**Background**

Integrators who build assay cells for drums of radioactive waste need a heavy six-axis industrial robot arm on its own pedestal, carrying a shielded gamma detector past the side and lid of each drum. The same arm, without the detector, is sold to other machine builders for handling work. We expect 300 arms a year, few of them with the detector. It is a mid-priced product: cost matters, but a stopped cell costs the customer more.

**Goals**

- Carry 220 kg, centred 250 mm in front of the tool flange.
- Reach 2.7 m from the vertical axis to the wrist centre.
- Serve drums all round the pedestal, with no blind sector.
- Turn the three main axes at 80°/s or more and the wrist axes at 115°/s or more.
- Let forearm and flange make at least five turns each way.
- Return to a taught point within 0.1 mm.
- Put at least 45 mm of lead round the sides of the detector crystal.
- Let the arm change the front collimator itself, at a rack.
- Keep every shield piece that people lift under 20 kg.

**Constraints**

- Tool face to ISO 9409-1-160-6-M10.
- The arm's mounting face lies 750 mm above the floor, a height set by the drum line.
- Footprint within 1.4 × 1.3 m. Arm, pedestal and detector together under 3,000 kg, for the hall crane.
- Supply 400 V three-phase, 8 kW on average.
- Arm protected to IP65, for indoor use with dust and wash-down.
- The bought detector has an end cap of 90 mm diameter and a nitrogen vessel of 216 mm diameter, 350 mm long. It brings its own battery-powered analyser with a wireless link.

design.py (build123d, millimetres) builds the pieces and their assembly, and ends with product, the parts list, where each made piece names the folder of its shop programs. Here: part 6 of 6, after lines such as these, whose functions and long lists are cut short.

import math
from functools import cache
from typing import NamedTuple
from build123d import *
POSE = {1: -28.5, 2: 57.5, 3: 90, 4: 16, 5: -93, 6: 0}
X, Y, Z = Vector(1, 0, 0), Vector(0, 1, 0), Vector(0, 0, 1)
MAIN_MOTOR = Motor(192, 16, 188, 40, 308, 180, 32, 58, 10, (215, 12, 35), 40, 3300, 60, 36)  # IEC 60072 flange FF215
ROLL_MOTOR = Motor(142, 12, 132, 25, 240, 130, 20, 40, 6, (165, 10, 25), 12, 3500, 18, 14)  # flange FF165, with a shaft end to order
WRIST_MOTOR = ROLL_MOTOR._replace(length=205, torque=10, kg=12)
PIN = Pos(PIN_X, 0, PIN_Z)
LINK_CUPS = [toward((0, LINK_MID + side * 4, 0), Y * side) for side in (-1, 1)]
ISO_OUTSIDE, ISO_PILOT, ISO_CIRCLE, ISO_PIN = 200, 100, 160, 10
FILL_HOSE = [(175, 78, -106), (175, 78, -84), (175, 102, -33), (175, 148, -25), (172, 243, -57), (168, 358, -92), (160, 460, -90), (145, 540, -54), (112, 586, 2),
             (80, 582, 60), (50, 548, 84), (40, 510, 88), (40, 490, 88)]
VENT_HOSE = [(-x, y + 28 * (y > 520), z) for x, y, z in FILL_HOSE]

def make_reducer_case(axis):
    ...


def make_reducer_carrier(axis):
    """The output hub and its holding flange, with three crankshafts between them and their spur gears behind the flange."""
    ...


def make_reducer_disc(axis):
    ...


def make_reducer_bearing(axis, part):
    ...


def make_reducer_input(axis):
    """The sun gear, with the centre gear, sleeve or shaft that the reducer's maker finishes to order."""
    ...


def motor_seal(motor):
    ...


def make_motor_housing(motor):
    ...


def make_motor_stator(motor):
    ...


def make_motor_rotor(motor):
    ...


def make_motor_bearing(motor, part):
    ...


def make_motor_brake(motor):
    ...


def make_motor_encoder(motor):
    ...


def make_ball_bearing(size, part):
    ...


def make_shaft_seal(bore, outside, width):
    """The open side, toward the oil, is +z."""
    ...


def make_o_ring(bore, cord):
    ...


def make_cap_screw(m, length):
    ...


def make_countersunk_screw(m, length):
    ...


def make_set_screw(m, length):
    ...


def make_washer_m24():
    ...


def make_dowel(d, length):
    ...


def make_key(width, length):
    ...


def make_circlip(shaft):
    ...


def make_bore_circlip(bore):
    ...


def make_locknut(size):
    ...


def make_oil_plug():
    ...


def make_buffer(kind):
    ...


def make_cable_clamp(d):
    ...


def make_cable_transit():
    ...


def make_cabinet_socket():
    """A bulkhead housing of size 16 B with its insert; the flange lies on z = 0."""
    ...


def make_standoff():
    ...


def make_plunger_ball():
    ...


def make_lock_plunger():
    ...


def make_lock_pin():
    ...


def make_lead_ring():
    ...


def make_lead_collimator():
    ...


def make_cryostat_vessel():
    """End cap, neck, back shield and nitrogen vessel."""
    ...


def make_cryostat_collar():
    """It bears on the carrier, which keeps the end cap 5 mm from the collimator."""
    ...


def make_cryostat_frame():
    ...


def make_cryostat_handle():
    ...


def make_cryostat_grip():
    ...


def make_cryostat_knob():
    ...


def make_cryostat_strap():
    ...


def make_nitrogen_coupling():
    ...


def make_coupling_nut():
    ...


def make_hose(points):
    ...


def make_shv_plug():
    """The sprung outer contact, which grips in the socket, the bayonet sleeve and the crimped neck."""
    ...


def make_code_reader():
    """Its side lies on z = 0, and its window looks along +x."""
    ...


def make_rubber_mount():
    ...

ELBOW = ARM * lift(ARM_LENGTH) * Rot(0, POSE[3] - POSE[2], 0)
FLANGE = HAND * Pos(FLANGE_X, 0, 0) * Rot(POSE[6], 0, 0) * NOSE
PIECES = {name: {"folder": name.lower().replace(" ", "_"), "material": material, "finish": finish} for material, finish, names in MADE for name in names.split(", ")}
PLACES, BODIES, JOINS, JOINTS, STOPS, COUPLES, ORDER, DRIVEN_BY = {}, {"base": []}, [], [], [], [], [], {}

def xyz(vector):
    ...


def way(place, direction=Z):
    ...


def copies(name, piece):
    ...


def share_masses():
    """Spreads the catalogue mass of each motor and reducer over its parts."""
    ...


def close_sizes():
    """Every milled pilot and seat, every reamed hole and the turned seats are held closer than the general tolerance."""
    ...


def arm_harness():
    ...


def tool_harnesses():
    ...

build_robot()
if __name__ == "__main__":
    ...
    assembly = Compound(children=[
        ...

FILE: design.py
        *copies("Bearing 61910 outer ring", make_ball_bearing("61910", "outer ring")),  # Bearing 61910 outer ring
        *copies("Bore circlip 32", make_bore_circlip(32)),  # Bore circlip 32
        *copies("Bore circlip 42", make_bore_circlip(42)),  # Bore circlip 42
        *copies("Cable clamp 18", make_cable_clamp(18)),  # Cable clamp 18
        *copies("Cable clamp 22", make_cable_clamp(22)),  # Cable clamp 22
        *copies("Cable clamp 35", make_cable_clamp(35)),  # Cable clamp 35
        *copies("Cable transit", make_cable_transit()),  # Cable transit
        *copies("Circlip 16", make_circlip(16)),  # Circlip 16
        *copies("Circlip 20", make_circlip(20)),  # Circlip 20
        *copies("Circlip 50", make_circlip(50)),  # Circlip 50
        *copies("Circlip 80", make_circlip(80)),  # Circlip 80
        *copies("Code reader", make_code_reader()),  # Code reader
        *copies("Countersunk screw M4x12", make_countersunk_screw(4, 12)),  # Countersunk screw M4x12
        *copies("Countersunk screw M6x12", make_countersunk_screw(6, 12)),  # Countersunk screw M6x12
        *copies("Countersunk screw M6x16", make_countersunk_screw(6, 16)),  # Countersunk screw M6x16
        *copies("Countersunk screw M8x25", make_countersunk_screw(8, 25)),  # Countersunk screw M8x25
        *copies("Coupling nut", make_coupling_nut()),  # Coupling nut
        *copies("Cryostat collar", make_cryostat_collar()),  # Cryostat collar
        *copies("Cryostat frame", make_cryostat_frame()),  # Cryostat frame
        *copies("Cryostat grip", make_cryostat_grip()),  # Cryostat grip
        *copies("Cryostat handle", make_cryostat_handle()),  # Cryostat handle
        *copies("Cryostat knob", make_cryostat_knob()),  # Cryostat knob
        *copies("Cryostat strap", make_cryostat_strap()),  # Cryostat strap
        *copies("Cryostat vessel", make_cryostat_vessel()),  # Cryostat vessel
        *copies("Dowel 8x20", make_dowel(8, 20)),  # Dowel 8x20
        *copies("Dowel 10x20", make_dowel(10, 20)),  # Dowel 10x20
        *copies("Dowel 12x40", make_dowel(12, 40)),  # Dowel 12x40
        *copies("Dowel 25x80", make_dowel(25, 80)),  # Dowel 25x80
        *copies("Earth screw M6x10", make_cap_screw(6, 10)),  # Earth screw M6x10
        *copies("Fill hose", make_hose(FILL_HOSE)),  # Fill hose
        *copies("Grease plug", make_set_screw(14, 10)),  # Grease plug
        *copies("Key 6x14", make_key(6, 14)),  # Key 6x14
        *copies("Key 6x18", make_key(6, 18)),  # Key 6x18
        *copies("Key 6x25", make_key(6, 25)),  # Key 6x25
        *copies("Key 8x20", make_key(8, 20)),  # Key 8x20
        *copies("Lead collimator", make_lead_collimator()),  # Lead collimator
        *copies("Lead ring", make_lead_ring()),  # Lead ring
        *copies("Link buffer", make_buffer("Link buffer")),  # Link buffer
        *copies("Lock pin", make_lock_pin()),  # Lock pin
        *copies("Lock plunger", make_lock_plunger()),  # Lock plunger
        *copies("Locknut FU05", make_locknut("FU05")),  # Locknut FU05
        *copies("Locknut FU12", make_locknut("FU12")),  # Locknut FU12
        *copies("Main motor bearing cage", make_motor_bearing(MAIN_MOTOR, "cage")),  # Main motor bearing cage
        *copies("Main motor bearing inner ring", make_motor_bearing(MAIN_MOTOR, "inner ring")),  # Main motor bearing inner ring
        *copies("Main motor bearing outer ring", make_motor_bearing(MAIN_MOTOR, "outer ring")),  # Main motor bearing outer ring
        *copies("Main motor brake", make_motor_brake(MAIN_MOTOR)),  # Main motor brake
        *copies("Main motor encoder", make_motor_encoder(MAIN_MOTOR)),  # Main motor encoder
        *copies("Main motor housing", make_motor_housing(MAIN_MOTOR)),  # Main motor housing
        *copies("Main motor rotor", make_motor_rotor(MAIN_MOTOR)),  # Main motor rotor
        *copies("Main motor shaft seal", make_shaft_seal(*motor_seal(MAIN_MOTOR))),  # Main motor shaft seal
        *copies("Main motor stator", make_motor_stator(MAIN_MOTOR)),  # Main motor stator
        *copies("Nitrogen coupling", make_nitrogen_coupling()),  # Nitrogen coupling
        *copies("O-ring 78x2", make_o_ring(78, 2)),  # O-ring 78x2
        *copies("O-ring 94x2", make_o_ring(94, 2)),  # O-ring 94x2
        *copies("O-ring 100x2", make_o_ring(100, 2)),  # O-ring 100x2
        *copies("O-ring 130x2", make_o_ring(130, 2)),  # O-ring 130x2
        *copies("O-ring 140x2", make_o_ring(140, 2)),  # O-ring 140x2
        *copies("O-ring 155x3", make_o_ring(155, 3)),  # O-ring 155x3
        *copies("O-ring 165x3", make_o_ring(165, 3)),  # O-ring 165x3
        *copies("O-ring 180x2", make_o_ring(180, 2)),  # O-ring 180x2
        *copies("O-ring 210x2", make_o_ring(210, 2)),  # O-ring 210x2
        *copies("O-ring 255x3", make_o_ring(255, 3)),  # O-ring 255x3
        *copies("O-ring 275x3", make_o_ring(275, 3)),  # O-ring 275x3
        *copies("O-ring 345x3", make_o_ring(345, 3)),  # O-ring 345x3
        *copies("O-ring 355x3", make_o_ring(355, 3)),  # O-ring 355x3
        *copies("Oil plug", make_oil_plug()),  # Oil plug
        *copies("Pad buffer", make_buffer("Pad buffer")),  # Pad buffer
        *copies("Painted countersunk screw M4x12", make_countersunk_screw(4, 12)),  # Painted countersunk screw M4x12
        *copies("Painted countersunk screw M6x25", make_countersunk_screw(6, 25)),  # Painted countersunk screw M6x25
        *copies("Painted screw M10x30", make_cap_screw(10, 30)),  # Painted screw M10x30
        *copies("Painted screw M12x40", make_cap_screw(12, 40)),  # Painted screw M12x40
        *copies("Painted screw M16x65", make_cap_screw(16, 65)),  # Painted screw M16x65
        *copies("Plunger ball", make_plunger_ball()),  # Plunger ball
        *copies("Power socket", make_cabinet_socket()),  # Power socket
        *copies("Reducer 1 bearing cage", make_reducer_bearing(1, "cage")),  # Reducer 1 bearing cage
        *copies("Reducer 1 bearing inner ring", make_reducer_bearing(1, "inner ring")),  # Reducer 1 bearing inner ring
        *copies("Reducer 1 bearing outer ring", make_reducer_bearing(1, "outer ring")),  # Reducer 1 bearing outer ring
        *copies("Reducer 1 carrier", make_reducer_carrier(1)),  # Reducer 1 carrier
        *copies("Reducer 1 case", make_reducer_case(1)),  # Reducer 1 case
        *copies("Reducer 1 disc", make_reducer_disc(1)),  # Reducer 1 disc
        *copies("Reducer 1 input", make_reducer_input(1)),  # Reducer 1 input
        *copies("Reducer 2 bearing cage", make_reducer_bearing(2, "cage")),  # Reducer 2 bearing cage
        *copies("Reducer 2 bearing inner ring", make_reducer_bearing(2, "inner ring")),  # Reducer 2 bearing inner ring
        *copies("Reducer 2 bearing outer ring", make_reducer_bearing(2, "outer ring")),  # Reducer 2 bearing outer ring
        *copies("Reducer 2 carrier", make_reducer_carrier(2)),  # Reducer 2 carrier
        *copies("Reducer 2 case", make_reducer_case(2)),  # Reducer 2 case
        *copies("Reducer 2 disc", make_reducer_disc(2)),  # Reducer 2 disc
        *copies("Reducer 2 input", make_reducer_input(2)),  # Reducer 2 input
        *copies("Reducer 3 bearing cage", make_reducer_bearing(3, "cage")),  # Reducer 3 bearing cage
        *copies("Reducer 3 bearing inner ring", make_reducer_bearing(3, "inner ring")),  # Reducer 3 bearing inner ring
        *copies("Reducer 3 bearing outer ring", make_reducer_bearing(3, "outer ring")),  # Reducer 3 bearing outer ring
        *copies("Reducer 3 carrier", make_reducer_carrier(3)),  # Reducer 3 carrier
        *copies("Reducer 3 case", make_reducer_case(3)),  # Reducer 3 case
        *copies("Reducer 3 disc", make_reducer_disc(3)),  # Reducer 3 disc
        *copies("Reducer 3 input", make_reducer_input(3)),  # Reducer 3 input
        *copies("Reducer 4 bearing cage", make_reducer_bearing(4, "cage")),  # Reducer 4 bearing cage
        *copies("Reducer 4 bearing inner ring", make_reducer_bearing(4, "inner ring")),  # Reducer 4 bearing inner ring
        *copies("Reducer 4 bearing outer ring", make_reducer_bearing(4, "outer ring")),  # Reducer 4 bearing outer ring
        *copies("Reducer 4 carrier", make_reducer_carrier(4)),  # Reducer 4 carrier
        *copies("Reducer 4 case", make_reducer_case(4)),  # Reducer 4 case
        *copies("Reducer 4 disc", make_reducer_disc(4)),  # Reducer 4 disc
        *copies("Reducer 4 input", make_reducer_input(4)),  # Reducer 4 input
        *copies("Reducer 5 bearing cage", make_reducer_bearing(5, "cage")),  # Reducer 5 bearing cage
        *copies("Reducer 5 bearing inner ring", make_reducer_bearing(5, "inner ring")),  # Reducer 5 bearing inner ring
        *copies("Reducer 5 bearing outer ring", make_reducer_bearing(5, "outer ring")),  # Reducer 5 bearing outer ring
        *copies("Reducer 5 carrier", make_reducer_carrier(5)),  # Reducer 5 carrier
        *copies("Reducer 5 case", make_reducer_case(5)),  # Reducer 5 case
        *copies("Reducer 5 disc", make_reducer_disc(5)),  # Reducer 5 disc
        *copies("Reducer 5 input", make_reducer_input(5)),  # Reducer 5 input
        *copies("Reducer 6 bearing cage", make_reducer_bearing(6, "cage")),  # Reducer 6 bearing cage
        *copies("Reducer 6 bearing inner ring", make_reducer_bearing(6, "inner ring")),  # Reducer 6 bearing inner ring
        *copies("Reducer 6 bearing outer ring", make_reducer_bearing(6, "outer ring")),  # Reducer 6 bearing outer ring
        *copies("Reducer 6 carrier", make_reducer_carrier(6)),  # Reducer 6 carrier
        *copies("Reducer 6 case", make_reducer_case(6)),  # Reducer 6 case
        *copies("Reducer 6 disc", make_reducer_disc(6)),  # Reducer 6 disc
        *copies("Reducer 6 input", make_reducer_input(6)),  # Reducer 6 input
        *copies("Roll motor bearing cage", make_motor_bearing(ROLL_MOTOR, "cage")),  # Roll motor bearing cage
        *copies("Roll motor bearing inner ring", make_motor_bearing(ROLL_MOTOR, "inner ring")),  # Roll motor bearing inner ring
        *copies("Roll motor bearing outer ring", make_motor_bearing(ROLL_MOTOR, "outer ring")),  # Roll motor bearing outer ring
        *copies("Roll motor brake", make_motor_brake(ROLL_MOTOR)),  # Roll motor brake
        *copies("Roll motor encoder", make_motor_encoder(ROLL_MOTOR)),  # Roll motor encoder
        *copies("Roll motor housing", make_motor_housing(ROLL_MOTOR)),  # Roll motor housing
        *copies("Roll motor rotor", make_motor_rotor(ROLL_MOTOR)),  # Roll motor rotor
        *copies("Roll motor shaft seal", make_shaft_seal(*motor_seal(ROLL_MOTOR))),  # Roll motor shaft seal
        *copies("Roll motor stator", make_motor_stator(ROLL_MOTOR)),  # Roll motor stator
        *copies("Rubber mount", make_rubber_mount()),  # Rubber mount
        *copies("Screw M3x6", make_cap_screw(3, 6)),  # Screw M3x6
        *copies("Screw M4x10", make_cap_screw(4, 10)),  # Screw M4x10
        *copies("Screw M5x12", make_cap_screw(5, 12)),  # Screw M5x12
        *copies("Screw M5x16", make_cap_screw(5, 16)),  # Screw M5x16
        *copies("Screw M5x30", make_cap_screw(5, 30)),  # Screw M5x30
        *copies("Screw M6x10", make_cap_screw(6, 10)),  # Screw M6x10
        *copies("Screw M6x20", make_cap_screw(6, 20)),  # Screw M6x20
        *copies("Screw M6x25", make_cap_screw(6, 25)),  # Screw M6x25
        *copies("Screw M6x30", make_cap_screw(6, 30)),  # Screw M6x30
        *copies("Screw M6x50", make_cap_screw(6, 50)),  # Screw M6x50
        *copies("Screw M6x65", make_cap_screw(6, 65)),  # Screw M6x65
        *copies("Screw M6x80", make_cap_screw(6, 80)),  # Screw M6x80
        *copies("Screw M8x20", make_cap_screw(8, 20)),  # Screw M8x20
        *copies("Screw M8x25", make_cap_screw(8, 25)),  # Screw M8x25
        *copies("Screw M8x30", make_cap_screw(8, 30)),  # Screw M8x30
        *copies("Screw M8x40", make_cap_screw(8, 40)),  # Screw M8x40
        *copies("Screw M10x25", make_cap_screw(10, 25)),  # Screw M10x25
        *copies("Screw M10x30", make_cap_screw(10, 30)),  # Screw M10x30
        *copies("Screw M12x35", make_cap_screw(12, 35)),  # Screw M12x35
        *copies("Screw M12x50", make_cap_screw(12, 50)),  # Screw M12x50
        *copies("Screw M12x60", make_cap_screw(12, 60)),  # Screw M12x60
        *copies("Screw M12x70", make_cap_screw(12, 70)),  # Screw M12x70
        *copies("Screw M12x90", make_cap_screw(12, 90)),  # Screw M12x90
        *copies("Screw M12x100", make_cap_screw(12, 100)),  # Screw M12x100
        *copies("Screw M16x60", make_cap_screw(16, 60)),  # Screw M16x60
        *copies("Screw M16x160", make_cap_screw(16, 160)),  # Screw M16x160
        *copies("Screw M24x100", make_cap_screw(24, 100)),  # Screw M24x100
        *copies("Set screw M6x6", make_set_screw(6, 6)),  # Set screw M6x6
        *copies("Set screw M6x10", make_set_screw(6, 10)),  # Set screw M6x10
        *copies("Set screw M8x25", make_set_screw(8, 25)),  # Set screw M8x25
        *copies("Shaft seal 40x55x5", make_shaft_seal(40, 55, 5)),  # Shaft seal 40x55x5
        *copies("Shaft seal 60x72x8", make_shaft_seal(60, 72, 8)),  # Shaft seal 60x72x8
        *copies("Shaft seal 80x100x10", make_shaft_seal(80, 100, 10)),  # Shaft seal 80x100x10
        *copies("Shaft seal 80x110x10", make_shaft_seal(80, 110, 10)),  # Shaft seal 80x110x10
        *copies("Shaft seal 100x120x12", make_shaft_seal(100, 120, 12)),  # Shaft seal 100x120x12
        *copies("SHV plug", make_shv_plug()),  # SHV plug
        *copies("Signal socket", make_cabinet_socket()),  # Signal socket
        *copies("Standoff", make_standoff()),  # Standoff
        *copies("Stop buffer", make_buffer("Stop buffer")),  # Stop buffer
        *copies("Vent hose", make_hose(VENT_HOSE)),  # Vent hose
        *copies("Washer M24", make_washer_m24()),  # Washer M24
        *copies("Wrist motor bearing cage", make_motor_bearing(WRIST_MOTOR, "cage")),  # Wrist motor bearing cage
        *copies("Wrist motor bearing inner ring", make_motor_bearing(WRIST_MOTOR, "inner ring")),  # Wrist motor bearing inner ring
        *copies("Wrist motor bearing outer ring", make_motor_bearing(WRIST_MOTOR, "outer ring")),  # Wrist motor bearing outer ring
        *copies("Wrist motor brake", make_motor_brake(WRIST_MOTOR)),  # Wrist motor brake
        *copies("Wrist motor encoder", make_motor_encoder(WRIST_MOTOR)),  # Wrist motor encoder
        *copies("Wrist motor housing", make_motor_housing(WRIST_MOTOR)),  # Wrist motor housing
        *copies("Wrist motor rotor", make_motor_rotor(WRIST_MOTOR)),  # Wrist motor rotor
        *copies("Wrist motor shaft seal", make_shaft_seal(*motor_seal(WRIST_MOTOR))),  # Wrist motor shaft seal
        *copies("Wrist motor stator", make_motor_stator(WRIST_MOTOR)),  # Wrist motor stator
        *copies("Wrist oil plug", make_oil_plug()),  # Wrist oil plug
    ])
    share_masses()
    # With 220 kg at 250 mm from the flange, axis 2 holds 6,770 N m at most, axis 3 4,570 and axis 5 1,090: the link takes the forearm's moment off axis 2.
    RATINGS = {1: (4900, 100), 2: (7000, 90), 3: (4900, 110), 4: (1230, 130), 5: (1230, 130), 6: (710, 195)}  # N m, degrees a second
    PEAK = 2.5  # the reducers' starting and stopping torque, in rated torques; the motors give three times theirs
    SHOW = [(60, 20, 30, 0, -30, 0, 1.4), (60, 55, 60, 0, -60, 0, 1), (75, 20, 10, 0, -10, 90, 1), (155, 15, 10, 90, 35, 0, 1.3), (*POSE.values(), 2.2)]
    product = {
        "name": "Six-axis parallelogram industrial robot arm with gamma spectrometer",
        "yearly": 300,  # arms, estimated; few of them carry this tool
        "pieces": PIECES,
        "bodies": BODIES,
        "joins": JOINS,
        "joints": JOINTS,
        "loops": [{"between": ["link", "elbow"], "at": xyz((ELBOW * PIN * LINK_CUPS[1]).position), "axis": xyz(way(ELBOW, Y))}],
        "stops": STOPS,
        "followers": [{"joint": "stop dog", "between": ["Stop dog-1", "Stop buffer-1", "Stop buffer-2"], "pushed": True}],
        "couples": COUPLES,
        # Motor 6 turns with axis 4 as well as with axis 5
        "drives": [{"joint": f"axis {axis}", "by": DRIVEN_BY[axis], "rated": rated, "peak": PEAK * rated, "speed": speed, "brake": True, **({"with": f"axis {axis - 1}"} if axis > 4 else {})}
                   for axis, (rated, speed) in RATINGS.items()],
        "tools": [{"on": "Tool flange-1", "at": xyz(FLANGE.position), "payload_kg": 220}],  # the spectrometer is part of this load
        "order": ORDER,
        # The dowel holes get their last cut together, at assembly; the programs ream them to size
        "tolerances": {**close_sizes(), "together": [["Pedestal top", "Base"], ["Elbow housing", "Gear case"], ["Wrist side plate", "Tilting housing"], ["Tool adapter", "Tool carrier"]]},
        "harnesses": arm_harness() + tool_harnesses(),
        "show": [{"move": {f"axis {axis}": angle - POSE[axis] for axis, angle in zip(POSE, angles)}, "seconds": seconds} for *angles, seconds in SHOW],
        "stands": False,
        "mounted": ["Pedestal floor-1"],  # by eight M24 anchors, which belong to the site
        "spec": {"grams": 2575000, "volts": 400, "watts": 8000, "ip": 65, "mates": [["Tool flange-1", f"PCD {ISO_CIRCLE}"]]},
    }
